We build palletizing cells for feed and fertiliser packers, where people still stack the sacks by hand.
We want our own bag palletizing robot arm, with its gripper, to put into these cells.

1. We need 300 a year, at a making cost of no more than €40,000 each without the control cabinet.
2. The sacks are dusty woven plastic, 580 × 430 mm and 110 to 160 mm thick. Most weigh 20 kg, some 50 kg.
3. The arm must carry 180 kg, gripper included, and reach 2.55 m from its swing axis to the wrist centre. Customers' own grippers have their load centre up to 600 mm beyond the tool face. They fit ISO 9409-1 with six M10 on a 125 mm circle.
4. Sack centres lie 1.3 to 2.1 m from the swing axis, and sack undersides 150 mm to 1.6 m above the floor. Pallets stand all round, so the arm must swing through at least 300°.
5. Sacks wait on tables of 50 mm rollers at 91 mm pitch. The gaps are open at the sides, 60 mm deep. Some tables slope up to 20° in any direction.
6. A quarter turn at full load and reach should take no more than 1.5 s. Sacks must land within 10 mm.
7. It may cover 1.2 × 1.2 m of concrete floor and weigh 2,000 kg complete.
8. The site supplies three-phase 400 V and air at 6 bar. The drives stand in our cabinet.
9. If power or air fails, nothing may drop. One person must be able to free a trapped colleague, one joint at a time. The three main joints need solid end stops for a run-on at full speed.
10. Dust must stay out of gears and electrics.
11. We machine castings and assemble with two fitters and a crane. There is no money for die-casting or large press tools.

**Design reasoning**

**What the brief means in loads**

With the arm stretched level, 180 kg hangs 1,075 + 1,160 = 2,235 mm from the shoulder: 180 × 9.81 × 2.235 = 3.9 kNm. The links add about 5.3 kNm, from estimated masses of 230, 150, 80 and 50 kg. A customer's load, 800 mm from the wrist centre and tilted 20°, puts 180 × 9.81 × 0.8 × sin 20° = 480 Nm on the wrist.

**Reaching every sack**

1. *Six axes in series.* A four-axis palletizer with parallel links is cheaper, but it holds its flange level and can't follow a table that slopes sideways. A gantry would have to span all the pallets.

2. *Lengths.* The shoulder stands 320 mm out from the swing axis. The lower arm is 1,075 mm long, and the forearm 1,142.5 mm with a 200 mm offset. Reach is 320 + 1,075 + 1,160 = 2,555 mm, or 2,551 with the shoulder at its 85° limit.

3. *A 600 mm pedestal.* A thick sack beside a neighbour is released about 200 mm high (see 9), so the top layer needs its underside at 1.8 m. At 2.1 m out, the wrist is then 1,780 mm out from the shoulder and 1,320 mm above it, 2,216 mm away. The arm has 2,235 mm. A pedestal 100 mm lower would need 2,277 mm.

**Holding up the arm**

4. *A spring balancer.* The shoulder would need 9.2 kNm continuously, and its reducer gives 4.9. A counterweight of 5.1 kNm at 0.5 m would weigh 1,040 kg and break the mass limit. Three nested springs, 74 N/mm together, start at 11.1 kN with the arm upright. At 85° they are drawn 215 mm further: 27 kN on a 188 mm lever gives 5.1 kNm. The most that is left for axis 2 is about 4.36 kNm, with the forearm level and the load under the wrist.

5. *The drives.* Motor torque is taken through the gears at 85%, or 90% for spur gears.
   - Swing: 24 Nm × 202.5 gives 4.1 kNm, with 11 kNm peak. About 2,350 kg m² then reaches 100°/s in 0.4 s.
   - Shoulder: 29 Nm × 240 gives 5.9 kNm; the reducer limits it to 4.9.
   - Elbow: it needs about 3.3 kNm, or 3.8 with a tilted load. The reducer gives 4.4.
   - Roll: 16 Nm × 68 gives 970 Nm against 480.
   - Bend: the reducer gives 1,000 Nm against 480.
   - Turn: about 20 kg m² spun up in 0.2 s takes 330 Nm; the drive gives 490.

   The structure follows. Twelve M16 screws at 300 Nm clamp the lower arm to reducer 2 with about 94 kN each. On a 95 mm radius, at 0.15 friction, they hold 16 kNm against a peak of 12.25. At 2 g the forearm's 9 mm wall sees about 40 MPa.

6. *Spur gears on axis 4.* A cycloidal reducer would have less play, but sacks need only 10 mm. Two spur stages leave 1 to 5 minutes, or 1.2 mm at a sack 840 mm from the axis. They cost less, and leave the spindle hollow for cables. The other five axes have bought cycloidal reducers, because our shop can't cut such gearing.

7. *Motors 5 and 6 in the wrist.* Nested shafts from behind the elbow would keep weight off the wrist, but need more gears and bearings. Motor 5 lies in the wrist barrel and drives through a bevel pair. Motor 6 is flat and rides in the tilting housing.

**Picking up a porous sack**

8. *Two jaws from below.* Suction leaks through woven sacks, and side clamps let a soft sack sag. Each jaw has six 30 mm tines, which leave 5.5 mm on either side in the 41 mm roller gaps. Half a 50 kg sack at 2 g and half the hold-down's force make 650 N per jaw. Acting about 120 mm inside the shaft, that opens it with 78 Nm; all of it on the tine tips, 150 mm inside the shaft, makes 98. A 50 mm cylinder would hold with only 86, so the bore is 63 mm, which holds with 136. Hangers of 25 mm plate keep it 2.5 mm clear of the end rails. Its full 1.9 kN puts 9 MPa of shear on the 16 mm pivots and 1.1 kN across each hanger screw. If a jaw jams at mid-stroke, where the lever's arm is 95 mm, the 20 mm square that carries the lever sees about 106 MPa of shear. 304 yields at about 115, which is too near, so the shaft needs bar of a higher yield before release.

9. *What the jaws cost.* Opening tines dip 36 mm below the sack's underside. Beside a neighbour they must open above its top, so a 160 mm sack falls about 200 mm.

10. *The hold-down.* A plate on two cylinders at 2 bar presses with about 320 N, and its stroke suits sacks 100 to 180 mm thick.

**Stopping, cables and dust**

11. *Stops.* A 44 mm pin in the base meets a block under the frame, at ±170°. The shoulder has a pin and two dampers backed by cast lugs. The elbow has a cast horn and two polyurethane blocks.

12. *Power and air loss.* Every motor has a spring-applied brake. Six sunk buttons release one brake each, from 24 V that is live only through a key switch. A 24 V battery of 2 Ah in the cabinet feeds them in a power cut, for about two hours at 0.8 A. With its brake released, a loaded shoulder or elbow would sink onto whoever is trapped below, so a hand hoist first takes the weight at a swivel eye on top of the wrist. The eye sits 830 mm out from the elbow, where 3.8 kNm pulls with 4.6 kN; it is rated for 1 t. Check valves keep the jaws shut.

13. *Cables.* They rise through the hollow swing reducer and twist over 600 mm, 283° a metre. The arm's pack climbs outside the lower arm in three straps. The leads of motors 5 and 6 run inside the forearm, and motor 6's lead ends in a clock spring at the bend axis. A sleeved air and signal line goes over the elbow to the gripper.

14. *Sealing.* Gears run in oil behind lip seals and O-rings. Gaskets close the connector plate, the user box and the recess that holds the resolver and brake boards.

**Making 300 a year**

- Base, frame, arm links and balancer body: ductile iron, sand-cast, then bored and milled. Patterns pay off at this volume; dies wouldn't. Cores need openings, and machined faces 3 mm of stock.
- Pedestal: S235 square tube and plate, welded, then faced on top so that the base sits flat.
- Gear cover: sand-cast aluminium A356.
- Own gears: 16MnCr5, hobbed and case-hardened, their bores or seats ground.
- Stop pins, bend shaft and tool disc: turned from 42CrMo4 bar.
- Balancer springs: coiled hot and shot-peened.
- Flat covers, bridges and plates: laser-cut. Jaw plates are also bent.
- Gripper frame: sawn 30 × 60 mm aluminium profile and laser-cut plate, with no tooling.
- Cable straps: moulded PA6-GF30, three per robot.
- Bought: motors, reducers, bearings, seals, cylinders, valves, sockets and the hoist eye.

**Order of assembly**

1. Weld and face the pedestal, then bolt on the base with eight M24.
2. Screw reducer 1 to the frame on the bench, lower both onto the base, and add motor 1.
3. Fit reducer 2, the lower arm and motor 2.
4. Close the balancer under a press. Two jacking screws hold its piston while the eye is pinned to the arm.
5. Build the arm housing with axes 3 and 4 on the bench, and hang it on the arm.
6. Add the forearm, then the wrist as one unit, drawing its leads through the forearm.
7. Thread the tested harness, fit grommets and covers, fill with oil and set the zeros with gauge pins.
8. Add the gripper.

For service the wrist comes off with twelve M10 screws. Each motor is held by four.

**Check against the brief**

1. Cost: not costed; bought parts, castings and hours must be summed against the €40,000 before release. Sand castings, spur gears on axis 4 and stock profile serve it.
2. Sacks: met for size, with 450 mm between the jaws and 100 to 180 mm of thickness. Holding a 50 kg sack: met by calculation, since even on the tine tips alone it asks for 98 of the cylinder's 136 Nm. The grip on a soft sack is to be tested.
3. Reach: met, 2,551 mm. Payload: met by calculation with the load under the wrist, at 4,360 of axis 2's 4,900 Nm. With the load 300 mm further out it isn't shown: that needs about 4,890 Nm, on estimated link masses. These must be worked out from the model, and the balancer's springs stiffened if the sum goes over. Even then, with the forearm level a long gripper may tilt only about 20° from straight down. Tool face: met.
4. Stacking room: met, with 19 mm of arm to spare at the highest, farthest release. Swing: met, 340°.
5. Roller tables: met, 36 mm deep in 60 mm gaps. Slopes: missed in one corner. Where a 20° slope leans the gripper outward at 2.1 m, the arm reaches tables only up to about 1.3 m high. A longer arm would overload axis 2 with a long gripper, and a taller pedestal would put the lowest tables of this slope beyond the shoulder's 85°, so a question to the buyer: can higher tables that slope this way stand closer in?
6. Quarter turn: about 1.3 s by calculation, to be tested. Placing within 10 mm: to be tested; the fall beside a neighbour is the main risk.
7. Floor: met, 1,040 mm square. Mass: met, 1,750 kg estimated.
8. Supplies: met, with 400 V motors, 6 bar cylinders and every drive in the cabinet.
9. Brakes, hand release with its battery, the hoist eye and check valves are provided; holding, and a rescue by one person, are to be tested. The hoist needs an anchor above the arm that bears 5 kN, so another question to the buyer: what can it hang from in the cell? Stops: to be tested. A swing run-on brings ½ × 2,350 × 1.75² = 3.6 kJ, which the base's pin must take by bending. How far it bends, and what the shoulder's pin, dampers and lugs can take, must be worked out first. An elbow run-on is estimated at 790 J, with 70 to 92 kN on a block.
10. Dust: to be tested.
11. Shop limits: met, with sand castings, and no die-casting or large press tool.

One more weak spot: small voids may remain in the roll spindle's flange root and the housing's horn. The first castings are searched there with ultrasound before they are machined.

The model that follows doesn't reach the highest of the sloping tables, and has no anchor for the hoist. I won't release it until the buyer has answered on both, the sums left open above are done and the jaw shafts are of stronger bar.

design.py (build123d, millimetres) builds the pieces and their assembly, and ends with product, the parts list, where each made piece names the folder of its shop programs. Its other words: bodies: what moves as one, the first standing still; joins: how the copies of a body hold; joints: a tree, each at 0 in the pose drawn; after: joints that move first; loose: taken away before the rest moves; loops: pins that close a linkage; couples: gears, screws, belts and cables; springs: their two ends; order: each copy with the way it comes from, and how far; show: about six seconds of the product at work; stands: false if it is held, hung or bolted down; mounted: what a wall, door or bench holds; yearly: how many are made in a year; spec: the ratings, loads, sizes and flows of such a product; turn: leaves its place by turning; drives: what moves each axis; tools: tool points with their payload; harnesses: wires and cables with their ends, holds and runs, cut to length; tolerances: datums, sizes and fits that matter, by piece. Part 1 of 6:

FILE: design.py
"""Six-axis sack palletizing robot, 180 kg at 2.55 m, on its pedestal and with a clamshell gripper."""
import math
from bisect import bisect
from collections import Counter
from contextlib import contextmanager
from functools import cache
from itertools import accumulate
from typing import NamedTuple

from build123d import *


# ================================================================ Words for the sizes
# The arm reaches toward -y; left and right are the robot's own.
LEFT, RIGHT, BACK, FRONT, UP, DOWN = (1, 0, 0), (-1, 0, 0), (0, 1, 0), (0, -1, 0), (0, 0, 1), (0, 0, -1)
PITCH = {3: 0.5, 4: 0.7, 5: 0.8, 6: 1, 8: 1.25, 10: 1.5, 12: 1.75, 16: 2, 20: 2.5, 24: 3}
CLEARANCE = {3: 3.4, 4: 4.5, 5: 5.5, 6: 6.6, 8: 9, 10: 11, 12: 13.5, 16: 17.5, 24: 26}
STOCK = 3  # left on castings wherever they are machined
DRAFT = 2
EDGE_BREAK = 0.3  # off cut edges that a hand meets; they are drawn square
PRESS = 0.02  # on the radius of a shaft that is pressed in
RACE_FIT = 0.01  # on the radius of a small rolling bearing's seat
SLIP = 0.02  # off the radius of a spigot or a running shaft
DIAMOND_PLAY = 0.05  # off the diameter of a diamond pin's head
BACKLASH = 0.12  # off the teeth of a gear that has a reducer behind it


def facing(origin, way):
    """The plane at origin that looks along way; on an upright face its y points up."""
    across = {LEFT: BACK, RIGHT: FRONT, BACK: RIGHT, FRONT: LEFT, UP: LEFT, DOWN: LEFT}[way]
    return Plane(origin, across, way)


def polar(radius, angle, centre=(0, 0)):
    return centre[0] + radius * math.cos(math.radians(angle)), centre[1] + radius * math.sin(math.radians(angle))


def ring(diameter, count, start=None):
    """Points on a pitch circle; they straddle the x axis unless start is given."""
    return tuple(polar(diameter / 2, (180 / count if start is None else start) + 360 * k / count) for k in range(count))


def corners(across, along):
    return tuple((sx * across / 2, sy * along / 2) for sx, sy in ((1, 1), (-1, 1), (-1, -1), (1, -1)))


def shifted(plane, x=0, y=0, z=0):
    return Plane(plane.from_local_coords((x, y, z)), plane.x_dir, plane.z_dir)


def flipped(plane, z=0):
    return Plane(plane.from_local_coords((0, 0, z)), plane.x_dir, -plane.z_dir)


class Seat(NamedTuple):
    """A round machined face: all that stands on plane is taken off, round a cored hole or a boss."""
    name: str
    plane: Plane
    d: float
    hole: float = 0
    high: float = STOCK
    boss: float = 0


class Flat(NamedTuple):
    """An oblong machined face, centred on plane."""
    name: str
    plane: Plane
    across: float
    along: float
    radius: float = 10
    high: float = STOCK


class Bore(NamedTuple):
    """A bore below plane with a lead-in, opened from a smaller hole."""
    name: str
    plane: Plane
    d: float
    depth: float
    hole: float = 0
    lead: float = 0.8


class Holes(NamedTuple):
    """Holes below plane; kind is through, blind, reamed, dowel (blind and reamed) or counterbore."""
    plane: Plane
    points: tuple
    d: float
    depth: float
    kind: str = "through"


class Taps(NamedTuple):
    """Tapped holes below plane, drilled three pitches deeper than the thread."""
    plane: Plane
    points: tuple
    m: float
    depth: float
    fine: float = 0

    @property
    def pitch(self):
        return self.fine or PITCH[self.m]


class Keyseat(NamedTuple):
    """Seat of a DIN 6885 key on the +x side of a shaft along z."""
    shaft: float
    z: float
    width: float
    height: float
    length: float
    depth: float

    @property
    def hub(self):
        """How far the keyway in the hub reaches from the axis."""
        return self.shaft / 2 - self.depth + self.height + 0.3


class Bolts(NamedTuple):
    """A screwed joint: plane is the tapped face and looks toward the heads, grip is what they clamp under their washers."""
    plane: Plane
    points: tuple
    m: int
    grip: float
    length: int
    kind: str = "ISO4762"
    washer: float = 0

    def tapped(self, depth=None):
        return Taps(self.plane, self.points, self.m, depth or self.length - self.grip - self.washer + 2 * PITCH[self.m])

    def clear(self, plane=None, sunk=0):
        return Holes((plane or self.plane).offset(self.grip + sunk), self.points, CLEARANCE[self.m], self.grip + sunk)


class Clamp(NamedTuple):
    """A cable holder whose foot stands on plane; the cable runs along the plane's y."""
    plane: Plane
    bore: float
    high: float
    side: float = 0
    screw: int = 12

    @property
    def bolts(self):
        return Bolts(self.plane, ((0, -17), (0, 17)), 5, 5, self.screw)


class Clip(NamedTuple):
    """A lined P-clip whose screw stands at the plane's origin; the lead runs along the plane's y."""
    plane: Plane
    bore: float = 6
    high: float = 4.5
    side: float = 9

    @property
    def bolts(self):
        return Bolts(self.plane, ((0, 0),), 4, 1.6, 10)


class Bridge(NamedTuple):
    """A plate across a hollow shaft. The plugs pass its hole, and a slit grommet then grips the cables on the axis."""
    plane: Plane
    bore: float
    hole: float
    span: float
    wide: float
    thick: float = 6

    @property
    def bolts(self):
        return Bolts(self.plane, ((-self.span / 2, 0), (self.span / 2, 0)), 6, self.thick, 16)


class Buffer(NamedTuple):
    """The face of an end stop. It lies along the radius at angle, and looks anticlockwise (way 1) or clockwise (-1)."""
    axis: Plane
    radius: float
    angle: float
    way: int

    @property
    def face(self):
        return Plane(self.axis.from_local_coords(polar(self.radius, self.angle)), LEFT, (0, *polar(self.way, self.angle + 90)))

    @property
    def tap(self):
        return Taps(self.face, ((0, 0),), 12, 20)


class Gear(NamedTuple):
    module: float
    teeth: int
    z0: float
    z1: float
    shift: float = 0
    backlash: float = BACKLASH

    @property
    def radius(self):
        return self.module * self.teeth / 2

    @property
    def tip(self):
        return self.radius + self.module * (1 + self.shift)


class Motor(NamedTuple):
    """A servo motor: the flange lies on z = 0 and the shaft points up. brake and cap are (diameter, length);
    core is the diameters of the stator pack and of the rotor; seal is the outside diameter of the shaft's lip seal."""
    name: str
    side: float
    length: float
    flange: float
    spigot: float
    circle: float
    m: int
    reach: float
    key: Keyseat
    brake: tuple
    cap: tuple
    core: tuple
    seal: float

    @property
    def overall(self):
        return self.length + self.brake[1] + self.cap[1]

    def bolts(self, plane, length):
        return Bolts(plane, ring(self.circle, 4), self.m, self.flange, length)


class Reducer(NamedTuple):
    """A two-stage cycloidal reducer: the case flange stands on z = 0, the output face lies at z = out.
    case and output are screw rings (circle, count, thread); post is (radius of its circle, diameter)."""
    name: str
    ratio: float
    d: float
    flange: float
    pilot: float
    back: float
    out: float
    carrier: float
    bore: float
    sun: float
    crank: float
    post: tuple
    case: tuple
    output: tuple

    def level(self, share):
        return round(-self.back + share * (self.back + self.out))

    def case_bolts(self, plane, length):
        return Bolts(plane, ring(*self.case[:2]), self.case[2], self.flange, length)

    def output_bolts(self, plane, grip, length):
        return Bolts(plane, ring(*self.output[:2]), self.output[2], grip, length)


def zero_mark(at, way):
    """A seat for a 4 mm gauge pin. Each axis has one on either link, and the two pins stand in one plane at its zero"""
    return Holes(facing(at, way), ((0, 0),), 4, 6, "dowel")


# ================================================================ Axes and pose
PEDESTAL_HIGH = 600
SHOULDER_OUT, SHOULDER_HIGH = 320, 780
LOWER_ARM, ELBOW_RISE, FOREARM, WRIST_REACH = 1075, 200, 1142.5, 200
SHOULDER_POSE, ELBOW_POSE = -9, 22
BEND_POSE = 90 - SHOULDER_POSE - ELBOW_POSE  # the tool points straight down

BASE_AT = Pos(0, 0, PEDESTAL_HIGH)  # base and turning frame
ARM_AT = BASE_AT * Pos(0, -SHOULDER_OUT, SHOULDER_HIGH) * Rot(SHOULDER_POSE, 0, 0)
ELBOW_AT = ARM_AT * Pos(0, 0, LOWER_ARM) * Rot(ELBOW_POSE, 0, 0)
WRIST_AT = ELBOW_AT * Pos(0, -FOREARM, ELBOW_RISE)
TILT_AT = Pos(WRIST_AT.position)
TOOL_AT = TILT_AT * Pos(0, 0, -WRIST_REACH)

# ================================================================ Bought drives
MAIN_MOTOR = Motor("AC servo motor 400 V 5 kW 24 Nm, 3700 rpm at most, with oil seal, resolver and 24 V spring brake",
                   176, 150, 16, 114.3, 200, 12, 55, Keyseat(35, 38, 10, 8, 28, 5), (156, 55), (124, 45), (141, 81), 47)
SHOULDER_MOTOR = MAIN_MOTOR._replace(name="AC servo motor 400 V 6 kW 29 Nm, 3700 rpm at most, with oil seal, resolver and 24 V spring brake", length=180)
WRIST_MOTOR = Motor("AC servo motor 400 V 3.3 kW 16 Nm 2000 rpm with oil seal, resolver and 24 V spring brake",
                    130, 135, 12, 110, 145, 8, 40, Keyseat(22, 26, 6, 6, 22, 3.5), (104, 40), (84, 35), (104, 60), 35)
FLAT_MOTOR = Motor("pancake AC servo motor 400 V 0.75 kW 3.6 Nm, 5200 rpm at most, with oil seal, resolver, 24 V spring brake and flying leads",
                   116, 39, 7, 80, 138, 6, 20, Keyseat(14, 12, 5, 5, 12, 3), (70, 16), (34, 11), (108, 76), 24)
SWING = Reducer("hollow two-stage cycloidal reducer 4900 Nm 45:1 with centre gear", 45,
                550, 35, 480, 40, 115, 400, 138, 134, 132, (160, 44), (518, 24, 12), (300, 12, 16))
SHOULDER = Reducer("two-stage cycloidal reducer 4900 Nm 240:1", 240,
                   340, 30, 284, 55, 58, 240, 56, 24, 65, (98, 28), (314, 20, 12), (190, 12, 16))
ELBOW = Reducer("two-stage cycloidal reducer 4400 Nm 220:1", 220,
                298, 28, 254, 53, 52, 210, 56, 22, 56, (84, 24), (277, 20, 10), (160, 12, 16))
BEND = Reducer("through-bolted two-stage cycloidal reducer 1000 Nm 57:1", 57,
               212, 20, 170, 4, 70, 140, 20, 34, 41, (54, 20), (191, 16, 8), (108, 6, 10))
TURN = Reducer("compact two-stage cycloidal reducer 490 Nm 164:1", 164,
               160, 22, 128, 28, 32, 100, 28, 12, 26, (39, 10), (145, 16, 6), (56, 8, 8))
POST_ANGLES = [a + side for a in (60, 180, 300) for side in (-12, 12)]
SPIGOT_HIGH, MOTOR_SEAL_WIDE = 4, 6  # every motor's shaft stands in gear oil; a lip seal, flush with the spigot, keeps it from the windings and the brake
MOTOR_SOCKET = 14  # how far the sockets stand out of a motor's cap
MOTOR_SOCKETS = {"motor": ((-14, -14), 26), "resolver": ((16, 16), 14)}  # place and diameter: M23 for phases and brake, M12 for the resolver

# ================================================================ Pedestal
TABLE, TABLE_PLATE, TABLE_HOLE = 890, 28, 400
TABLE_FACE = Flat("mounting face", Plane.XY.offset(TABLE_PLATE), TABLE + 8, TABLE + 8, high=2)  # milled flat after welding
TABLE_TIES = Holes(TABLE_FACE.plane.offset(TABLE_FACE.high), ring(500, 8), 9, TABLE_PLATE + TABLE_FACE.high)  # for the fixture
POST, POST_WALL, POST_RADIUS = 150, 6, 12
SOLE, SOLE_PLATE, SOLE_WINDOW = 1040, 20, 540
ANCHORS = Holes(Plane.XY.offset(SOLE_PLATE), corners(965, 700) + corners(700, 965), 26, SOLE_PLATE)  # M24 floor anchors
SOLE_TIES = ANCHORS._replace(points=ring(640, 4, 0), d=9)  # for the fixture
POST_AT = (TABLE - POST) / 2
LEG, BEAM = PEDESTAL_HIGH - TABLE_PLATE - SOLE_PLATE, TABLE - 2 * POST
GUSSET, GUSSET_PLATE = [(12, 0), (270, 0), (270, 15), (15, 390), (0, 390), (0, 12)], 10
FLOOR_PLATE, FLOOR_WEEP = 470, 6  # it shuts the table's hole, and with it the base, from below
FLOOR_BOLTS = Bolts(facing((0, 0, 0), DOWN), ring(440, 8), 6, 3, 16)

# ================================================================ Base
FOOT_FLATS, FOOT_RADIUS, FOOT_HIGH = 760, 415, 42
WASHER = 4
BASE_BOLTS = Bolts(Plane.XY, corners(620, 410) + corners(410, 620), 24, 37 + WASHER, 65, "ISO4017")
BASE_DOWELS = ((355, 0), (-355, 0))
BASE_DRUM = [(0, 20), (304, 20), (290, 238, 28), (0, 238)]
BASE_ROOM = [(0, -60), (286, -60), (274, 142, 25), (52, 142), (52, 181), (250, 181, 4), (253, 290), (0, 290)]
STOP_HOUSE, STOP_HOUSE_HIGH = (-110, 110, -402, -240), 180
SOCKET_HOUSE, SOCKET_HOUSE_HIGH = (-128, 128, 240, 400), 150
SOCKET_FACE = facing((0, SOCKET_HOUSE[3], 75), BACK)
SOCKET_WINDOW = (196, 96)
SOCKET_PLATE, SHEET = (232, 132), 3
SOCKET_SEAT = Flat("gasket face", SOCKET_FACE, 270, 164)
RUBBER, GASKET = 2, 1.6  # gasket sheet, free and squeezed
SOCKET_BOLTS = Bolts(SOCKET_FACE, corners(214, 114) + ((0, 57), (0, -57)), 6, SHEET + GASKET, 16)
BASE_SOCKETS = {"Power socket": ((-52, 0), 50), "Signal socket": ((10, 0), 25), "User socket": ((48, 0), 16), "Air inlet": ((80, 0), 20)}  # place, thread
SOCKET_BACKS, SOCKET_THREAD, SOCKET_NUT = {"Power socket": 50, "Signal socket": 36, "User socket": 24}, 11, 5  # length of each backshell
DECK = 290  # underside of the turning frame
SWING_PLAY = 0.3  # round the large reducer's two pilots
SWING_FACE = facing((0, 0, DECK), DOWN)
SWING_CASE_BOLTS = SWING.case_bolts(SWING_FACE, 55)
SWING_BOLTS = SWING.output_bolts(SWING_FACE.offset(SWING.out), 30, 60)
# Axis 1 drains from just above its seal: through a port in the reducer's output face and a passage in the base, to a plug on the right.
# A dowel turns the port to the passage
SWING_PORT, SWING_DOWEL, SWING_SEAT = (-178, 0), (178, 0), flipped(SWING_BOLTS.plane)
PORT_D, PORT_RING, PORT_RECESS, PORT_DROP = 12, (16, 2), 1.5, 16
SWING_DRAIN = Taps(facing((-296, 0, SWING_SEAT.origin.Z - PORT_DROP), RIGHT), ((0, 0),), 16, 14, 1.5)
STOP_CIRCLE = 350
STOP_SEAT = facing((0, -STOP_CIRCLE, STOP_HOUSE_HIGH - 2), UP)
# The pin has no neck. It stays elastic to 70 kN, and bends to take up a run-on at full speed
STOP_D, STOP_DEEP, STOP_LONG, STOP_SLEEVE = 44, 64, 104, (58, 31)
BASE_STOP_BORE = Bore("stop pin seat", STOP_SEAT, STOP_D, STOP_DEEP, 24)
STOP_PIN = [(0, -STOP_DEEP), (STOP_D / 2 - 1, -STOP_DEEP), (STOP_D / 2 + 2 * PRESS, 3 - STOP_DEEP), (STOP_D / 2 + 2 * PRESS, STOP_LONG - 1), (STOP_D / 2 - 1, STOP_LONG), (0, STOP_LONG)]
STOP_BOSS = [(0, 0), (45, 0), (42, -STOP_DEEP - 10, 8), (0, -STOP_DEEP - 10)]
BASE_KNOCK_OUT = Holes(STOP_SEAT.offset(2), ((0, 0),), BASE_STOP_BORE.hole, STOP_DEEP + 14)
DAMPER = (40, 25)
TYPE_PLATE, NAME_PLATE, PLATE_THICK = (64, 46), (96, 146), 1
TYPE_ANGLE, TYPE_PAD, TYPE_FOOT, TYPE_RISE = -38, (270, 297.5, -36, 36), 80, 109
TYPE_SEAT = shifted(Plane(Rot(0, 0, TYPE_ANGLE) * Pos(TYPE_PAD[1], 0, TYPE_FOOT) * Rot(0, -1, 0) * facing((0, 0, 0), LEFT).location), 0, TYPE_RISE)
GUARD_D = 110
GUARD_LAND = (54.92, 384, 401)  # radius, and the stretch that is hardened for the seal
GUARD_TUBE = [(50, 142), (54, 142), (55 + 2 * PRESS, 144), (55 + 2 * PRESS, 174), (GUARD_LAND[0], 175), (GUARD_LAND[0], 399), (54, 401), (50, 401), (49, 400), (49, 143)]
BASE_CLAMP = Clamp(facing((0, 205, 142), DOWN), 27, 65)
EARTH_BOLT = Bolts(facing((100, 200, 142), DOWN), ((0, 0),), 6, 1, 12)
BASE_DRAINS = Holes(facing((0, 0, 181), UP), ring(460, 4), 9, 39)
BASE_CUTS = [
    Seat("sole", facing((0, 0, 0), DOWN), 850, 556),
    Seat("screw seat", SWING_BOLTS.plane.offset(SWING_BOLTS.grip), 336, 100),
    *[Seat("washer seat", facing((x, y, BASE_BOLTS.grip - WASHER), UP), 50, high=5) for x, y in BASE_BOLTS.points],
    Seat("stop pin face", STOP_SEAT, 50, BASE_STOP_BORE.hole, 2), BASE_STOP_BORE,
    Bore("reducer pilot", facing((0, 0, 181), UP), SWING.carrier + SWING_PLAY, 181 - DECK + SWING.out, 104),
    Bore("guard tube seat", facing((0, 0, DECK - SWING.out), UP), GUARD_D, 35, 104),
    SWING_BOLTS.clear(), BASE_BOLTS.clear(), SOCKET_BOLTS.tapped(), BASE_CLAMP.bolts.tapped(),
    EARTH_BOLT.tapped(), zero_mark((0, -396.5, 155), FRONT),
    Holes(facing((0, 0, 0), DOWN), BASE_DOWELS, 16, 22, "dowel"), SOCKET_SEAT,
    Bore("O-ring recess", shifted(SWING_SEAT, *SWING_PORT), PORT_RING[0] + 2 * PORT_RING[1], PORT_RECESS, lead=0), Holes(SWING_SEAT, (SWING_DOWEL,), 10, 13, "dowel"),
    SWING_DRAIN, Holes(SWING_DRAIN.plane, SWING_DRAIN.points, PORT_D, SWING_PORT[0] - SWING_DRAIN.plane.origin.X + 2, "blind"), Holes(SWING_SEAT, (SWING_PORT,), 10, PORT_DROP, "blind"),
]
TABLE_CUTS = [
    FLOOR_BOLTS.tapped(),
    BASE_BOLTS._replace(plane=Plane.XY.offset(TABLE_PLATE)).tapped(TABLE_PLATE + 6),
    Holes(Plane.XY.offset(TABLE_PLATE), BASE_DOWELS, 16, TABLE_PLATE, "reamed"),
    Holes(Plane.XY.offset(TABLE_PLATE), ((355, 315), (385, 345)), 20, TABLE_PLATE),
]

# ================================================================ Turning frame
DECK_TOP, HUMP_TOP = 346, 402
FRAME_DECK = [(0, DECK - STOCK), (336, DECK - STOCK), (334, 318, 5), (322, 320, 4), (320, DECK_TOP, 12), (246, DECK_TOP, 12), (232, HUMP_TOP, 18), (0, HUMP_TOP)]
GEAR_ROOM = [(0, 230), (234, 230), (237, DECK - STOCK), (237, 334), (207, 334, 4), (205, 380, 10), (58, 380), (58, 450), (0, 450)]
OUTRIGGER, TAIL = (20, 454, 93, 277), (-56, 56, 280, 384)
COLUMN = [(330, -125, 170, -262, -120, 50), (430, -85, 140, -290, -128, 44), (530, -65, 128, -345, -145, 40),
          (650, -58, 126, -420, -175, 36), (770, -54, 124, -445, -195, 34)]  # z, x0, x1, y0, y1, corner
COLUMN_WALL = 20
OUTPUT_SIDE = 190  # the lower arm's two flanges, left of the forearm's plane
SHOULDER_AXIS = facing((0, -SHOULDER_OUT, SHOULDER_HIGH), LEFT)
SHOULDER_FACE = SHOULDER_AXIS.offset(OUTPUT_SIDE - SHOULDER.out)
SHOULDER_MOTOR_FACE = facing((40, -SHOULDER_OUT, SHOULDER_HIGH), RIGHT)
SHOULDER_HEAD = [(0, -70), (136, -70, 8), (141, 56, 14), (172, 84, 12), (172, 135), (0, 135)]
SHOULDER_ROOM = [(0, -120), (127, -120), (124, 37), (54, 37), (54, 74), (139, 74), (139, 190), (0, 190)]
SHOULDER_CASE_BOLTS = SHOULDER.case_bolts(SHOULDER_FACE, 50)
SHOULDER_MOTOR_BOLTS = SHOULDER_MOTOR.bolts(SHOULDER_MOTOR_FACE, 30)
SWING_PINION, CENTRE_GEAR = Gear(2.5, 24, 24, 55), Gear(2.5, 108, -86, -62)
SWING_MOTOR_ANGLE = 120
SWING_MOTOR_FACE = Plane((*polar(SWING_PINION.radius + CENTRE_GEAR.radius, SWING_MOTOR_ANGLE), HUMP_TOP + 8), (*polar(1, SWING_MOTOR_ANGLE + 90), 0), UP)
SWING_MOTOR_BOLTS = MAIN_MOTOR.bolts(SWING_MOTOR_FACE, 30)
SWING_PINION_BLANK = [(18, 24), (SWING_PINION.tip, 24), (SWING_PINION.tip, 55), (18, 55), (17.5 - PRESS / 2, 54.5), (17.5 - PRESS / 2, 24.5)]
RECESS_TOP, RECESS_FLOOR = facing((-324, -100, 470), UP), facing((-324, -100, DECK_TOP), UP)  # board recess
RECESS, RECESS_WALL = (200, 240), 16
RECESS_SEAT = Flat("gasket face", RECESS_TOP, *(v + 3 * RECESS_WALL for v in RECESS))
RECESS_ENTRY, RECESS_ENTRY_D = facing((-224, -60, 432), LEFT), 44
LID_BOLTS = Bolts(RECESS_TOP, corners(216, 166) + corners(84, 256) + ring(216, 2, 0), 6, SHEET + GASKET, 16)
MEASURE_BOARD, BRAKE_BOARD, BOARD = (110, 90), (110, 64), 1.6
MEASURE_HOLES, BRAKE_HOLES = corners(100, 80), corners(100, 54) + ((0, -27),)
MEASURE_PLACE, BRAKE_PLACE, STANDOFF = (-20, 55), (-20, -75), 12
BUTTONS = tuple((-42.5 + 17 * k, -12) for k in range(6))
BUTTON_GUARD, BUTTON_WELL = (120, 74, 8), 18  # the buttons lie sunk in its slot
BALANCER_SIDE, BALANCER_BACK, BALANCER_HIGH = 245, 185, 630
BRACKET_SEAT, BRACKET_THICK, BRACKET_GAP, BRACKET_FOOT = 424, 44, 152, 34
BRACKET_FEET = ((0, -58), (0, 58))
BRACKET_SIDES = [BALANCER_SIDE + side * (BRACKET_GAP + BRACKET_THICK / 2) for side in (1, -1)]
BRACKET_BOLTS = Bolts(facing((0, BALANCER_BACK, BRACKET_SEAT), UP), tuple((x, y) for x in BRACKET_SIDES for _, y in BRACKET_FEET), 16, BRACKET_FOOT, 60)
BRACKET_SEATS = [facing((x, BALANCER_BACK, BRACKET_SEAT), UP) for x in BRACKET_SIDES]
STOP_BLOCK = (60, 40, 35)
STOP_BOLTS = Bolts(facing((0, STOP_CIRCLE, DECK), DOWN), ((-15, 0), (15, 0)), 16, STOP_BLOCK[2], 60)
HEAD_BOSS, DRAIN_ANGLE = 180, 215  # the drain's boss on the shoulder ring, from its axis
HEAD_RING, ARM_STOP_CIRCLE = SHOULDER_AXIS.offset(104), 207
DRAIN_BOSS = Plane(HEAD_RING.from_local_coords(polar(HEAD_BOSS, DRAIN_ANGLE)), LEFT, (0, *polar(1, DRAIN_ANGLE)))
# Just past either end of axis 2 the arm's stop pin meets a damper squarely, with an iron lug behind it
SHOULDER_BUFFERS = [Buffer(HEAD_RING, 201, 189, -1), Buffer(HEAD_RING, 201, 11, 1)]
STOP_LUG, STOP_LUG_WIDE = [(158, 0), (229, 0, 6), (229, 32, 10), (158, 50)], 52  # along the radius, behind the face
SWING_PLUGS = Taps(Plane.XY.offset(HUMP_TOP), ((150, 75), (-140, -95)), 16, 27, 1.5)  # one to fill, one to let the air out
SHOULDER_PLUGS = [Taps(DRAIN_BOSS, ((0, 0),), 16, 43, 1.5), Taps(SHOULDER_MOTOR_FACE, ((0, 108),), 16, 40, 1.5)]  # drain and filler
BRIDGE_RISE, BRIDGE_ANGLE, BRIDGE_POST_D = 320, 30, 16  # the trunk twists over 600 mm of axis 1
SWING_BRIDGE = Bridge(Plane((0, 0, HUMP_TOP + BRIDGE_RISE), (*polar(1, BRIDGE_ANGLE), 0), UP), 33, 70, 160, 140)
# A riser of 133 x 4 tube encloses the trunk and caps the guard tube. It stands in the mouth of the seal's seat, and the bridge is its lid
GUARD_SEAL_D, RISER_D, RISER_BORE, RISER_HIGH = 130, 133, 125, BRIDGE_RISE - GASKET
RISER = [(RISER_BORE / 2, -3.5), (GUARD_SEAL_D / 2 - 0.5, -3.5), (GUARD_SEAL_D / 2 - 3 * SLIP, -3), (GUARD_SEAL_D / 2 - 3 * SLIP, 0), (RISER_D / 2, 0), (RISER_D / 2, RISER_HIGH), (RISER_BORE / 2, RISER_HIGH)]
BRIDGE_POST = [(0, -12), (3, -12), (4, -11), (4, -3), (3.1, -2.5), (3.1, 0), (BRIDGE_POST_D / 2, 0), (BRIDGE_POST_D / 2, BRIDGE_RISE - 0.5), (BRIDGE_POST_D / 2 - 0.5, BRIDGE_RISE), (0, BRIDGE_RISE)]
BRIDGE_POST_CUTS = [SWING_BRIDGE.bolts._replace(plane=Plane.XY.offset(BRIDGE_RISE), points=((0, 0),)).tapped(),
                    Holes(facing((BRIDGE_POST_D / 2, 0, BRIDGE_RISE - 30), LEFT), ((0, 0),), 6, BRIDGE_POST_D)]  # for a tommy bar
BRIDGE_POST_TAPS = Taps(SWING_BRIDGE.plane.offset(-BRIDGE_RISE), SWING_BRIDGE.bolts.points, 8, 14)
PACK_CLAMP = Clamp(Plane((175, -55, HUMP_TOP), (*polar(1, -105), 0), UP), 28, 34)
DRESS_CLAMP = Clamp(facing((345, BALANCER_BACK, DECK_TOP), UP), 40, 34)
DECK_TIES = Holes(facing((0, 0, DECK_TOP), UP), tuple(polar(304, a) for a in (-45, -10, 65, 115, 150, 240)), 9, 60)  # for the fixture
COLUMN_VENTS = ((-300, 545), (-205, 600), (-335, 595), (-265, 590))
COLUMN_TIES = [Holes(facing((130, 0, 0), LEFT), COLUMN_VENTS, 9, 100), Holes(facing((-70, 0, 0), RIGHT), tuple((-y, z) for y, z in COLUMN_VENTS), 9, 100)]
FRAME_CUTS = [
    Seat("reducer face", SWING_FACE, 580, 470),
    Flat("stop block seat", shifted(STOP_BOLTS.plane, 0, -8), 124, 70, 5, 2 * STOCK),
    Bore("reducer pilot", SWING_FACE, SWING.pilot + SWING_PLAY, SWING.back + 2, SWING.pilot - 2 * STOCK),
    Flat("motor face", SWING_MOTOR_FACE, 190, 190),
    Bore("motor pilot", SWING_MOTOR_FACE, MAIN_MOTOR.spigot, 8, 108),
    Seat("seal mouth", facing((0, 0, HUMP_TOP), UP), 136, 112), Bore("seal seat", facing((0, 0, HUMP_TOP), UP), GUARD_SEAL_D, 12, 116),
    RECESS_SEAT,
    *[Flat("bracket seat", seat, 62, 176) for seat in BRACKET_SEATS],
    Seat("reducer face", SHOULDER_FACE, 350, 274),
    Bore("reducer pilot", SHOULDER_FACE, SHOULDER.pilot, SHOULDER.back + 1, SHOULDER.pilot - 2 * STOCK),
    Seat("motor face", SHOULDER_MOTOR_FACE, 240, 104),
    Bore("motor pilot", SHOULDER_MOTOR_FACE, SHOULDER_MOTOR.spigot, 8, 108),
    SWING_CASE_BOLTS.tapped(), SWING_MOTOR_BOLTS.tapped(), SHOULDER_CASE_BOLTS.tapped(), SHOULDER_MOTOR_BOLTS.tapped(),
    BRACKET_BOLTS.tapped(), STOP_BOLTS.tapped(), LID_BOLTS.tapped(),
    BRIDGE_POST_TAPS, PACK_CLAMP.bolts.tapped(), DRESS_CLAMP.bolts.tapped(),
    Taps(shifted(RECESS_FLOOR, *MEASURE_PLACE), MEASURE_HOLES, 3, 8),
    SWING_PLUGS, *SHOULDER_PLUGS,
    *[buffer.tap for buffer in SHOULDER_BUFFERS],
    zero_mark((0, -335, 302), FRONT), zero_mark((124, -SHOULDER_OUT - 172, SHOULDER_HIGH), FRONT),
]

# ================================================================ Balancer
PIN_THROW = 196
PIVOT_LINE = Vector(0, BALANCER_BACK + SHOULDER_OUT, BALANCER_HIGH - SHOULDER_HIGH)  # the springs are slackest with the arm upright
PIN_PLACE = PIVOT_LINE.normalized() * PIN_THROW + Vector(BALANCER_SIDE, 0, 0)
PIN_AT = ARM_AT * facing(PIN_PLACE, LEFT).location
TRUNNION_PLACE = (BASE_AT * Pos(BALANCER_SIDE, BALANCER_BACK, BALANCER_HIGH)).position
BALANCER_AT = Plane(TRUNNION_PLACE, LEFT, PIN_AT.position - TRUNNION_PLACE).location
EYE_AT = Plane(PIN_AT.position, LEFT, PIN_AT.position - TRUNNION_PLACE).location
BALANCER_SPAN = (PIN_AT.position - TRUNNION_PLACE).length
SHELL_REAR, SPRING_SEAT, SHELL_FRONT, SHELL_NOSE = -218, 224, 240, 246
SPRING_STEP = 4  # each spring stands on a step of its own, which centres it
SHELL = [(0, SHELL_REAR - STOCK), (140, SHELL_REAR - STOCK), (140, SHELL_FRONT, 22), (46, SHELL_FRONT, 3), (45, SHELL_NOSE + STOCK), (0, SHELL_NOSE + STOCK)]
SHELL_ROOM = [(0, -303), (124, -303), (124, -195), (128, -189), (128, SPRING_SEAT, 2), (101.5, SPRING_SEAT), (101.5, SPRING_SEAT + SPRING_STEP), (79.5, SPRING_SEAT + SPRING_STEP),
              (79.5, SPRING_SEAT + 2 * SPRING_STEP), (47, SPRING_SEAT + 2 * SPRING_STEP, 3), (46, 205), (33, 205), (33, 320), (0, 320)]
TRUNNION_D, TRUNNION_LONG = 50, 42
SHELL_SCREWS = [Bolts(Plane((*polar(127, a), SHELL_REAR + 10), UP, (*polar(1, a), 0)), ((0, 0),), 8, 13, 30) for a in range(15, 360, 30)]
SHELL_VENTS = Taps(facing((0, 0, SHELL_FRONT), UP), ring(114, 4), 10, 14, 1)  # for the breathers
SHELL_CUTS = [
    Seat("rear face", facing((0, 0, SHELL_REAR), DOWN), 286, 244),
    Bore("lid seat", facing((0, 0, SHELL_REAR), DOWN), 254, 30, 248),
    Seat("nose", facing((0, 0, SHELL_NOSE), UP), 96, 62),
    Bore("guide ring seat", facing((0, 0, SHELL_NOSE), UP), 72, 43, 66),
    *[cut for way in (LEFT, RIGHT) for cut in (
        Seat("trunnion end", facing((0, 0, 0), way).offset(BRACKET_GAP - 3.2 + TRUNNION_LONG), 62),
        Seat("trunnion", facing((0, 0, 0), way).offset(BRACKET_GAP - 3.2), 94, high=TRUNNION_LONG, boss=TRUNNION_D - 0.08))],
    *[Holes(bolts.plane.offset(bolts.grip), bolts.points, CLEARANCE[bolts.m], 17) for bolts in SHELL_SCREWS],
]
SHELL_LID = [(20, -6), (138, -6), (140, -4), (140, 0), (126.9, 0), (126.9, 19), (126, 20), (20, 20), (19, 19), (19, -5)]
LID_JACKS = Taps(facing((0, 0, -6), DOWN), ring(170, 2, 0), 16, 29, 1.5)  # two jacking screws hold the piston while the eye is pinned; plugged after
GUIDE_TUBE = [(14, -6), (18, -6), (19 + PRESS, -4), (19 + PRESS, 20), (21, 20), (21, 380), (19 + PRESS, 380), (19 + PRESS, 408), (18, 410), (14, 410)]
GUIDE_BUSH = [(19.5, 380), (22, 380), (22.85, 382), (22.85, 408), (22, 410), (19.5, 410), (19, 409.5), (19, 380.5)]
GUIDE_RING = [(31, -36), (35, -36), (36 + 1.5 * PRESS, -34), (36 + 1.5 * PRESS, 0), (42, 0), (42, 3.5), (41.5, 4), (31, 4), (30, 3), (30, -34)]
ROD_RADIUS, ROD_CHROME = 29.9, 40  # with its chrome, in microns, the rod runs with 0.06 of play in the pressed ring
EYE_RADIUS, EYE_WIDE, EYE_NECK, EYE_REACH = 56, 44, 38, 84
ROD_FRONT, ROD_REAR = -EYE_REACH - 5, -526  # 2.8 short of the lid with the arm upright
PISTON_THICK, PISTON_HUB = 7, 36
ROD_BOLT = Bolts(facing((0, 0, -EYE_REACH), DOWN), ((0, 0),), 16, 35, 60)  # class 12.9, drawn to 90 kN through the guide tube, so it hardly feels the pull
ROD_NOSE = [(8.75, -119), (22, -119), (24, -117), (24, -94), (22.5, -93), (22.5, ROD_FRONT), (29.7, ROD_FRONT), (29.7, -85), (29, -EYE_REACH), (8.75, -EYE_REACH)]
ROD = [(23, ROD_REAR), (26.5, ROD_REAR), (28, ROD_REAR + 1.5), (28, ROD_REAR + 31), (26.6, ROD_REAR + 32), (26.6, ROD_REAR + PISTON_HUB),
       (ROD_RADIUS, ROD_REAR + PISTON_HUB), (ROD_RADIUS, ROD_FRONT - 1), (29.5, ROD_FRONT), (24, ROD_FRONT), (24, ROD_FRONT - 33), (23, ROD_FRONT - 33)]
PISTON = [(28, 1), (29, 1), (29, 0), (125, 0), (126, 1), (126, PISTON_THICK - 1), (125, PISTON_THICK), (102, PISTON_THICK), (102, PISTON_THICK + SPRING_STEP),
          (81, PISTON_THICK + SPRING_STEP), (81, PISTON_THICK + 2 * SPRING_STEP), (63, PISTON_THICK + 2 * SPRING_STEP), (63, PISTON_HUB + 4),
          (61, PISTON_HUB + 6), (31, PISTON_HUB + 6), (31, PISTON_HUB), (28, PISTON_HUB)]
# Two pin spanners tighten piston and nose against the rod's shoulders, with high-strength thread locker.
PISTON_PINS = Holes(facing((0, 0, 0), DOWN), ring(90, 2), 8, 10, "blind")
NOSE_PINS = Holes(facing((0, 0, -EYE_REACH), UP), ring(32, 4), 6, 8, "blind")
SPRING_FITTED = round(SPRING_SEAT - BALANCER_SPAN - ROD_REAR - PISTON_THICK, 2)
SPRING_FREE = 562
# wire, outside diameter, active coils: together 74 N/mm, from 11.1 kN upright to 27 kN at full lean
OUTER_SPRING, MIDDLE_SPRING, INNER_SPRING = (22, 250, 5.5), (18, 200, 7), (14, 156, 9)
EYE_FACE, EYE_END = facing((-EYE_WIDE / 2, 0, 0), RIGHT), ROD_BOLT.plane
EYE_CUTS = [Bore("bearing seat", EYE_FACE, 80 - RACE_FIT, 33.5, 62), Bore("seal seat", flipped(EYE_FACE, -EYE_WIDE), 68, 12, 62),
            Flat("neck", EYE_END, 56, 56), ROD_BOLT.tapped()]
EYE_RING = [(34.5, -22), (40 + PRESS, -22), (40 + PRESS, -12.5), (39.3, -11.5), (34, -11.5), (34, -21.5)]
EAR_NEAR, EAR_FAR = 26, 84  # the lower arm's ear, left of the balancer's plane
EYE_SHAFT = [(0, -11), (19, -11), (20 + RACE_FIT, -9), (20 + RACE_FIT, 11.5), (24, 11.5), (24.95, 13), (24.95, 25), (25 + PRESS, EAR_NEAR), (25 + PRESS, EAR_FAR),
             (31, EAR_FAR), (31, EAR_FAR + 7), (30, EAR_FAR + 8), (0, EAR_FAR + 8)]
EYE_WASHER = [(8.75, -23), (24, -23), (24.95, -22), (24.95, -12.5), (24, -11.5), (8.75, -11.5)]
EYE_BOLT = Bolts(facing((0, 0, -11), DOWN), ((0, 0),), 16, 12, 45)
BRACKET_HIGH = BALANCER_HIGH - BRACKET_SEAT
BRACKET = [(-74, -STOCK), (74, -STOCK), (74, BRACKET_FOOT + STOCK, 3), (40, BRACKET_FOOT + STOCK, 4), (36, 125, 200), (46, BRACKET_HIGH - 30, 60), (46, BRACKET_HIGH + 48, 18),
           (-46, BRACKET_HIGH + 48, 18), (-46, BRACKET_HIGH - 30, 60), (-36, 125, 200), (-40, BRACKET_FOOT + STOCK, 4), (-74, BRACKET_FOOT + STOCK, 3)]
BRACKET_FACE = facing((-BRACKET_THICK / 2, 0, BRACKET_HIGH), RIGHT)
BRACKET_PLACES = [BASE_AT * Pos(x, BALANCER_BACK, BRACKET_SEAT) * Rot(0, 0, turn) for x, turn in zip(BRACKET_SIDES, (0, 180))]
LOOP_CLAMP = Clamp(facing((0, 0, BRACKET_HIGH + 48), UP), 40, 92, 40)
BRACKET_SCREW_SEATS = [Flat("screw seat", Plane((0, side * 65, BRACKET_FOOT), (side, 0, 0), UP), 70, 40, high=STOCK + 1) for side in (1, -1)]
BRACKET_CUTS = [
    Seat("bush face", BRACKET_FACE, 92, 46), Bore("bush seat", BRACKET_FACE, 58, BRACKET_THICK + 1, 52),
    Flat("sole", facing((0, 0, 0), DOWN), 60, 170),
    Holes(facing((0, 0, 0), DOWN), BRACKET_FEET, CLEARANCE[16], BRACKET_FOOT), LOOP_CLAMP.bolts.tapped(),
]

# ================================================================ Lower arm
ARM_LOFT = Plane((0, 0, 0), UP, BACK)
# along the arm, right and left side, front and back, fullness
ARM_ROWS = [(0, 200, 344, -129, 129, 5, 0), (160, 186, 364, -123, 123, 4.5, 0), (330, 166, 364, -119, 119, 4.5, 0),
            (500, 164, 358, -116, 116, 4.5, 0), (620, 192, 358, -108, 108, 4, 0), (760, 200, 362, -106, 106, 4, 0), (880, 200, 358, -116, 116, 4, 0),
            (LOWER_ARM, 198, 286, -128, 128, 5, 0)]
ARM_WALL = 15
ARM_HUBS = [(0, 350), (LOWER_ARM, 296)]  # place along the arm, face of the cover
HUB_RADIUS, HUB_COVER, HUB_ROOM, HUB_PILOT = 134, 254, 110, 4
SKIRT_EDGE, SKIRT_FLOOR, SKIRT_WALL = 166, 188, 9  # the skirts hide the reducers' screws
ARM_BOLTS = [SHOULDER.output_bolts(facing((OUTPUT_SIDE, 0, 0), LEFT), 44, 60), ELBOW.output_bolts(facing((OUTPUT_SIDE, 0, LOWER_ARM), LEFT), 30, 60)]
HUB_COVER_BOLTS = [Bolts(facing((x, 0, z), LEFT), ring(237, 6), 6, SHEET, 12, "ISO7380") for z, x in ARM_HUBS]
RAIL_FACE, RAIL_WIDE, RAIL_FROM, RAIL_TO = 392, 44, 292, 690
STRAP_WIDE, STRAP_WALL, STRAP_DRAFT, STRAP_RIB = 46, 3.5, 0.7, 7
STRAP_ROOT, STRAP_CORNER = 1, 1.5  # radii at the root of the rib and between the walls
STRAP_MIDDLE, STRAP_LEAN = facing((0, 0, 0), FRONT), STRAP_WIDE / 2 * math.tan(math.radians(STRAP_DRAFT))
STRAP_BOLTS = [Bolts(facing((RAIL_FACE, 0, z), LEFT), ((0, -13), (0, 13)), 6, STRAP_WALL, 16) for z in (330, 490, 650)]
PACK_EYE, DRESS_EYE = (100, 24, 76), (170, 60, 40)  # behind the rail, out from it, bore
WRAP_CLAMP = Clamp(Plane((15, 78, SHEET), (*polar(1, 16), 0), UP), PACK_EYE[2], 100, screw=16)  # on the elbow cover
ARM_STOP_SEAT = facing((178, 0, ARM_STOP_CIRCLE), RIGHT)
ARM_STOP_BORE, ARM_KNOCK_OUT = BASE_STOP_BORE._replace(plane=ARM_STOP_SEAT), BASE_KNOCK_OUT._replace(plane=ARM_STOP_SEAT.offset(STOCK))
# Just past either end of axis 3 a horn of the arm housing meets a polyurethane block; one lug behind the elbow carries both.
# A run-on at full speed and load, 790 J, squeezes a block to half its height with 70 kN, or 92 kN if the arm's weight bears on it too
ELBOW_RING, ELBOW_BLOCK = facing((179, 0, LOWER_ARM), LEFT), (40, 80, 60)
ELBOW_BUFFERS = [Buffer(ELBOW_RING, 206, -9.5, -1), Buffer(ELBOW_RING, 206, 79.5, 1)]
BUFFER_BOLTS = [Bolts(buffer.face.offset(-ELBOW_BLOCK[2]), ((0, -22), (0, 22)), 8, 6, 20) for buffer in ELBOW_BUFFERS]
ELBOW_LUG, ELBOW_LUG_SIDES = [(105, 0), (248, 0, 3), (248, 22, 10), (200, 90, 60)], (159, 235)  # half of it: along the radius, behind the block; its sides in x
HEAD_RIB = [(-60, 680), (-97, 680), (-152, 1050, 150), (-138, 1140), (-60, 1140)]  # it leads the elbow's skirt into the arm's front
HEAD_RIB_PLAN = [(282, 600), (312, 600), (238, 1200), (186, 1200)]
NAME_SEAT, HUB_PAD = facing((286, -122, 351), FRONT), facing((272, -HUB_RADIUS - 2, -25), FRONT)
EAR_FACE = facing(PIN_PLACE, LEFT).offset(EAR_FAR)
ARM_VENTS = [Holes(facing((x, 0, 545), look), corners(104, 600), 9, 100) for x, look in ((370, LEFT), (165, RIGHT))]  # core vents
EAR_BORE = Bore("eye shaft seat", EAR_FACE, 50, EAR_FAR - EAR_NEAR + 0.5, 24)
ARM_SPOT_FACES = [Holes(bolts.plane.offset(bolts.grip + 2), bolts.points, 26, 2, "counterbore") for bolts in ARM_BOLTS]
ARM_CUTS = [
    *[Seat("hub rim", flipped(bolts.plane, -HUB_PILOT), 2 * HUB_RADIUS, 196) for bolts in ARM_BOLTS],
    *[Bore("reducer pilot", flipped(bolts.plane, -HUB_PILOT), drive.carrier, HUB_PILOT) for bolts, drive in zip(ARM_BOLTS, (SHOULDER, ELBOW))],
    Seat("stop pin face", ARM_STOP_SEAT, 51, ARM_STOP_BORE.hole), ARM_STOP_BORE, *[bolts.tapped() for bolts in BUFFER_BOLTS],
    *[zero_mark((194, -drive.d / 2 - 2 - SKIRT_WALL, z), FRONT) for (z, _), drive in zip(ARM_HUBS, (SHOULDER, ELBOW))],
    *[Seat("cover face", bolts.plane, 2 * HUB_RADIUS + 2, 2 * HUB_ROOM - 4) for bolts in HUB_COVER_BOLTS],
    Seat("ear", EAR_FACE, 86), EAR_BORE,
    *[bolts.clear() for bolts in ARM_BOLTS], *[bolts.tapped() for bolts in HUB_COVER_BOLTS + STRAP_BOLTS],
    Flat("rail", facing((RAIL_FACE, 0, (RAIL_FROM + RAIL_TO) / 2), LEFT), RAIL_WIDE + 8, RAIL_TO - RAIL_FROM + 8),
]

# ================================================================ Arm housing and axis 4
ELBOW_FACE = facing((OUTPUT_SIDE - ELBOW.out, 0, 0), LEFT)
ELBOW_MOTOR_FACE = facing((50, 0, 0), RIGHT)
ELBOW_CASE_BOLTS = ELBOW.case_bolts(ELBOW_FACE, 45)
ELBOW_MOTOR_BOLTS = MAIN_MOTOR.bolts(ELBOW_MOTOR_FACE, 30)
ELBOW_DRUM = [(0, 47), (136, 47, 12), (140, 96, 8), (151, 104, 6), (151, 141), (0, 141)]
ELBOW_ROOM = [(0, 20), (54, 20), (54, 82), (124, 82), (124, 260), (0, 260)]
ROLL_AXIS = facing((0, 0, ELBOW_RISE), BACK)
HOUSING_FRONT, GEAR_FLOOR, HOUSING_BACK = -117, 115, 203
HOUSING_NOSE, HOUSING_RIM = flipped(ROLL_AXIS, HOUSING_FRONT), ROLL_AXIS.offset(HOUSING_BACK)
HOUSING_BARREL = [(0, HOUSING_FRONT - STOCK), (155, HOUSING_FRONT - STOCK), (155, -96, 6), (106, -95, 8), (106, 100), (0, 100)]
HOUSING_ROOM = [(0, -180), (92, -180), (92, -71), (84, -71), (84, -60), (87, -50, 30), (87, 72, 10), (68, 78), (68, 93), (72, 93), (72, 130), (0, 130)]
HOUSING_FLANK = [(-102, 40), (128, 40), (128, 300, 24), (-102, 300)]
HOUSING_RIB = [(-100, 208, 9), (-28, 140, 9)]
HORN_ANGLE, HORN_SWEEP, HORN_TIP, HORN_STEP = 270, 18, 246, 150
HORN = [(166, HORN_STEP), (HORN_TIP, HORN_STEP), (HORN_TIP, 195, 3), (166, 195, 3)]
BUTTRESS = [(132, 58), (HORN_TIP, 122, 12), (HORN_TIP, HORN_STEP), (166, HORN_STEP), (166, 136, 10), (132, 136)]
BUTTRESS_PLAN = [(90, -85), (HORN_TIP + 2, -49), (HORN_TIP + 2, 49), (90, 85)]
SIGHT_TAP = Taps(facing((111, 32, 180), LEFT), ((0, 0),), 20, 30, 1.5)
# The output mesh is cut with 0.18 of backlash and the motor's with 0.15, most of it off the wheels. At worst the quench's growth and run-out
# and the centres' tolerance leave 0.03 of that; axis 4 has 1 to 5 minutes of play.
ROLL_PINION, LAY_WHEEL = Gear(1.5, 14, 61, 81, 0.3, 0.03), Gear(1.5, 112, 179, 197, -0.3, 0.12)
LAY_PINION, ROLL_WHEEL = Gear(2, 14, 114, 163, 0.3, 0.03), Gear(2, 119, 119, 159, -0.3, 0.15)
LAY_ANGLE, PINION_ANGLE = 20, -70
LAY_PLACE = polar(LAY_PINION.radius + ROLL_WHEEL.radius, LAY_ANGLE)
ROLL_MOTOR_PLACE = polar(ROLL_PINION.radius + LAY_WHEEL.radius, PINION_ANGLE, LAY_PLACE)
LAY_AXIS = shifted(ROLL_AXIS, *LAY_PLACE)
# The layshaft's bearings sit at fixed centres, within 0.02: in housing and cover alike, the seat is bored in one set-up with the dowel holes.
# A shim behind the rear cup is chosen for 0.02 to 0.05 of preload.
LAY_BEARING, LAY_SHIM, LAY_RELIEF = (20, 47, 15.25, 1), (37, 47, 1), (43, 2.5)  # 30204 to ISO 355; DIN 988; room for a puller's claws
LAY_SEAT_D, LAY_SEAT_DEEP = LAY_BEARING[1] - RACE_FIT, LAY_BEARING[2] + LAY_SHIM[2]
# The motor's pinion ends in a ground journal, which runs in a needle bearing on a ledge of the housing and takes most of the tooth force.
NEEDLE_BEARING, PINION_JOURNAL, PINION_END = (17, 25, 16), 8.495, 103  # NK 17/16 on a shaft of 17 h6
LEDGE_TOP, LEDGE_THICK = shifted(ROLL_AXIS, *ROLL_MOTOR_PLACE, 174), 24
LEDGE = [(0, 0, 24), (*polar(30, -44), 48)]
NEEDLE_SEAT = Bore("needle bearing seat", LEDGE_TOP, NEEDLE_BEARING[1] - RACE_FIT, NEEDLE_BEARING[2] + 1)
LEDGE_CUTS = [NEEDLE_SEAT, Bore("oil way", LEDGE_TOP.offset(-NEEDLE_SEAT.depth), 21, LEDGE_THICK - NEEDLE_SEAT.depth + 1, lead=0)]
GEAR_CASE, GEAR_RIM = [(0, 0, 126), (*ROLL_MOTOR_PLACE, 34), (*LAY_PLACE, 91)], 22
COVER_PLATE, COVER_SEAL, COVER_BOSS, COVER_MOTOR = 12, 24, 26, 55
# The cover's screws stand at most 94 apart; two lie inside the motor's neck, and go in before the motor.
COVER_BOLTS = Bolts(HOUSING_RIM, (*[polar(137, a) for a in (95, 135, 175, 215, 245, 275)], (83, -116), *[polar(43, a, ROLL_MOTOR_PLACE) for a in (-75, -15)],
                                  *[polar(102, a, LAY_PLACE) for a in (-10, 39, 88)], (58, 142)), 8, COVER_PLATE, 30)
COVER_DOWELS = (polar(137, 195), polar(102, 14, LAY_PLACE))
COVER_DOWEL_ZONE = 0.04  # position of their holes
COVER_MOTOR_FACE = shifted(Plane.XY, *ROLL_MOTOR_PLACE, COVER_MOTOR)
ROLL_MOTOR_BOLTS = WRIST_MOTOR.bolts(COVER_MOTOR_FACE, 30)
ROLL_BRIDGE = Bridge(Plane((0, 0, COVER_SEAL), BACK, UP), 13, 40, 112, 64)  # its grommet's collar stands clear in the spindle's cored bore

ROLL_LEAD_HOLE = Holes(Plane.XY.offset(20), ((0, -13),), 6, 23)  # in its grommet, for motor 6
PLUG_PLATE = [(-26, 122, 5), (-26, 158, 8), (34, 158, 6), (34, 196, 6), (-90, 196, 6), (-90, 102, 5), (-70, 102, 5)]
PLUG_PLATE_BOLTS = Bolts(Plane.XY.offset(COVER_PLATE), (polar(137, 105), polar(137, 125)), 6, SHEET, 12)
# the couplers at which the wrist's harness parts: plug, place and hole
WRIST_PLUGS = {"motor 5": ("M17 7", (-72, 177), 21.5), "resolver 5": ("M12 8", (-42, 177), 15.5), "motor 6": ("M17 7", (-12, 177), 21.5), "resolver 6": ("M12 8", (18, 177), 15.5)}
ELBOW_PLUGS = Taps(ELBOW_MOTOR_FACE.offset(STOCK), ((0, -108), (-108, 0)), 16, 34, 1.5)
ROLL_PLUGS = Taps(flipped(ROLL_AXIS, 95), ((185, -45), (150, -105)), 16, 24, 1.5)
SHELF_BOLTS = Bolts(facing((80, -65, 345), UP), ((0, -22), (0, 22)), 8, 8, 20)
SHELF_REACH = 140  # under an arm of the shelf the pack hangs clear of the stops of axis 3, but near enough to the axis for an easy loop
SHELF = [(-25, 36, 6), (-25, -52), (-32, -59), (-32, -170, 6), (SHELF_REACH + 25, -150, 20), (SHELF_REACH + 25, -78, 4), (SHELF_REACH - 25, -78, 4),
         (SHELF_REACH - 25, -122, 10), (25, -122, 10), (25, 36, 6)]
SHELF_CLAMPS = [clamp._replace(plane=Plane((x, y, SHELF_BOLTS.grip), BACK, UP)) for clamp, x, y in ((PACK_CLAMP, 0, -92), (DRESS_CLAMP, 0, -146))]
SHELF_CLAMPS.append(PACK_CLAMP._replace(plane=Plane((SHELF_REACH, -92, 0), BACK, DOWN)))
CREST_CLAMP = Clamp(facing((-LAY_PLACE[0], 150, 362), UP), 13, 24)
USER_BOX, USER_BOX_WALL, USER_LUG, USER_ENTRY, USER_ENTRY_D = (112, 96, 135), 4, 22, (-14, 20), 25
USER_FACE = facing((-196, HOUSING_FRONT, 76), FRONT)
USER_SEAT = Flat("gasket face", shifted(USER_FACE, 25), 180, 114)
USER_BOLTS = Bolts(facing((0, 0, 0), DOWN), corners(94, 78), 6, USER_LUG + GASKET, 35)  # studs and nuts, so that the box comes off beside motor 3
USER_STUD = 45
USER_SOCKETS = [facing((-USER_BOX[0] / 2, y, 92), RIGHT) for y in (16, -16)]
USER_CUTS = [Flat("rim", USER_BOLTS.plane, 122, 102), USER_BOLTS.tapped(), *[Holes(seat, ((0, 0),), 16.4, USER_BOX_WALL) for seat in USER_SOCKETS]]
USER_HOLES = Holes(USER_FACE, USER_BOLTS.points, CLEARANCE[USER_BOLTS.m], USER_LUG)
HOUSING_MARKS = [zero_mark((126, -151, 0), FRONT), zero_mark((155, -108, ELBOW_RISE), LEFT)]
HOUSING_CUTS = [
    Seat("reducer face", ELBOW_FACE, 306, 244), Bore("reducer pilot", ELBOW_FACE, ELBOW.pilot, ELBOW.back + 1, ELBOW.pilot - 2 * STOCK),
    Flat("motor face", ELBOW_MOTOR_FACE, 184, 184, 31.5), Bore("motor pilot", ELBOW_MOTOR_FACE, MAIN_MOTOR.spigot, 8, 108),
    Seat("nose", HOUSING_NOSE, 314, 180, 10), Bore("front bearing seat", HOUSING_NOSE, 190 - 2 * PRESS, 49, 184),
    Seat("bearing shoulder", HOUSING_NOSE.offset(-49), 186, 164), USER_SEAT,
    Flat("rim", Plane(shifted(HOUSING_RIM, 45, 5).origin, UP, BACK), 320, 400), Bore("rear bearing seat", ROLL_AXIS.offset(GEAR_FLOOR), 150 - 2 * PRESS, 25, 144),
    Bore("layshaft bearing seat", LAY_AXIS.offset(GEAR_FLOOR), LAY_SEAT_D, LAY_SEAT_DEEP), Bore("relief", LAY_AXIS.offset(GEAR_FLOOR - LAY_SEAT_DEEP), *LAY_RELIEF, lead=0),
    ELBOW_CASE_BOLTS.tapped(), ELBOW_MOTOR_BOLTS.tapped(), COVER_BOLTS.tapped(), SHELF_BOLTS.tapped(), CREST_CLAMP.bolts.tapped(), ELBOW_PLUGS, ROLL_PLUGS,
    Holes(HOUSING_RIM, COVER_DOWELS, 8, 14, "dowel"), Holes(USER_FACE, (USER_ENTRY,), USER_ENTRY_D, USER_LUG),
]
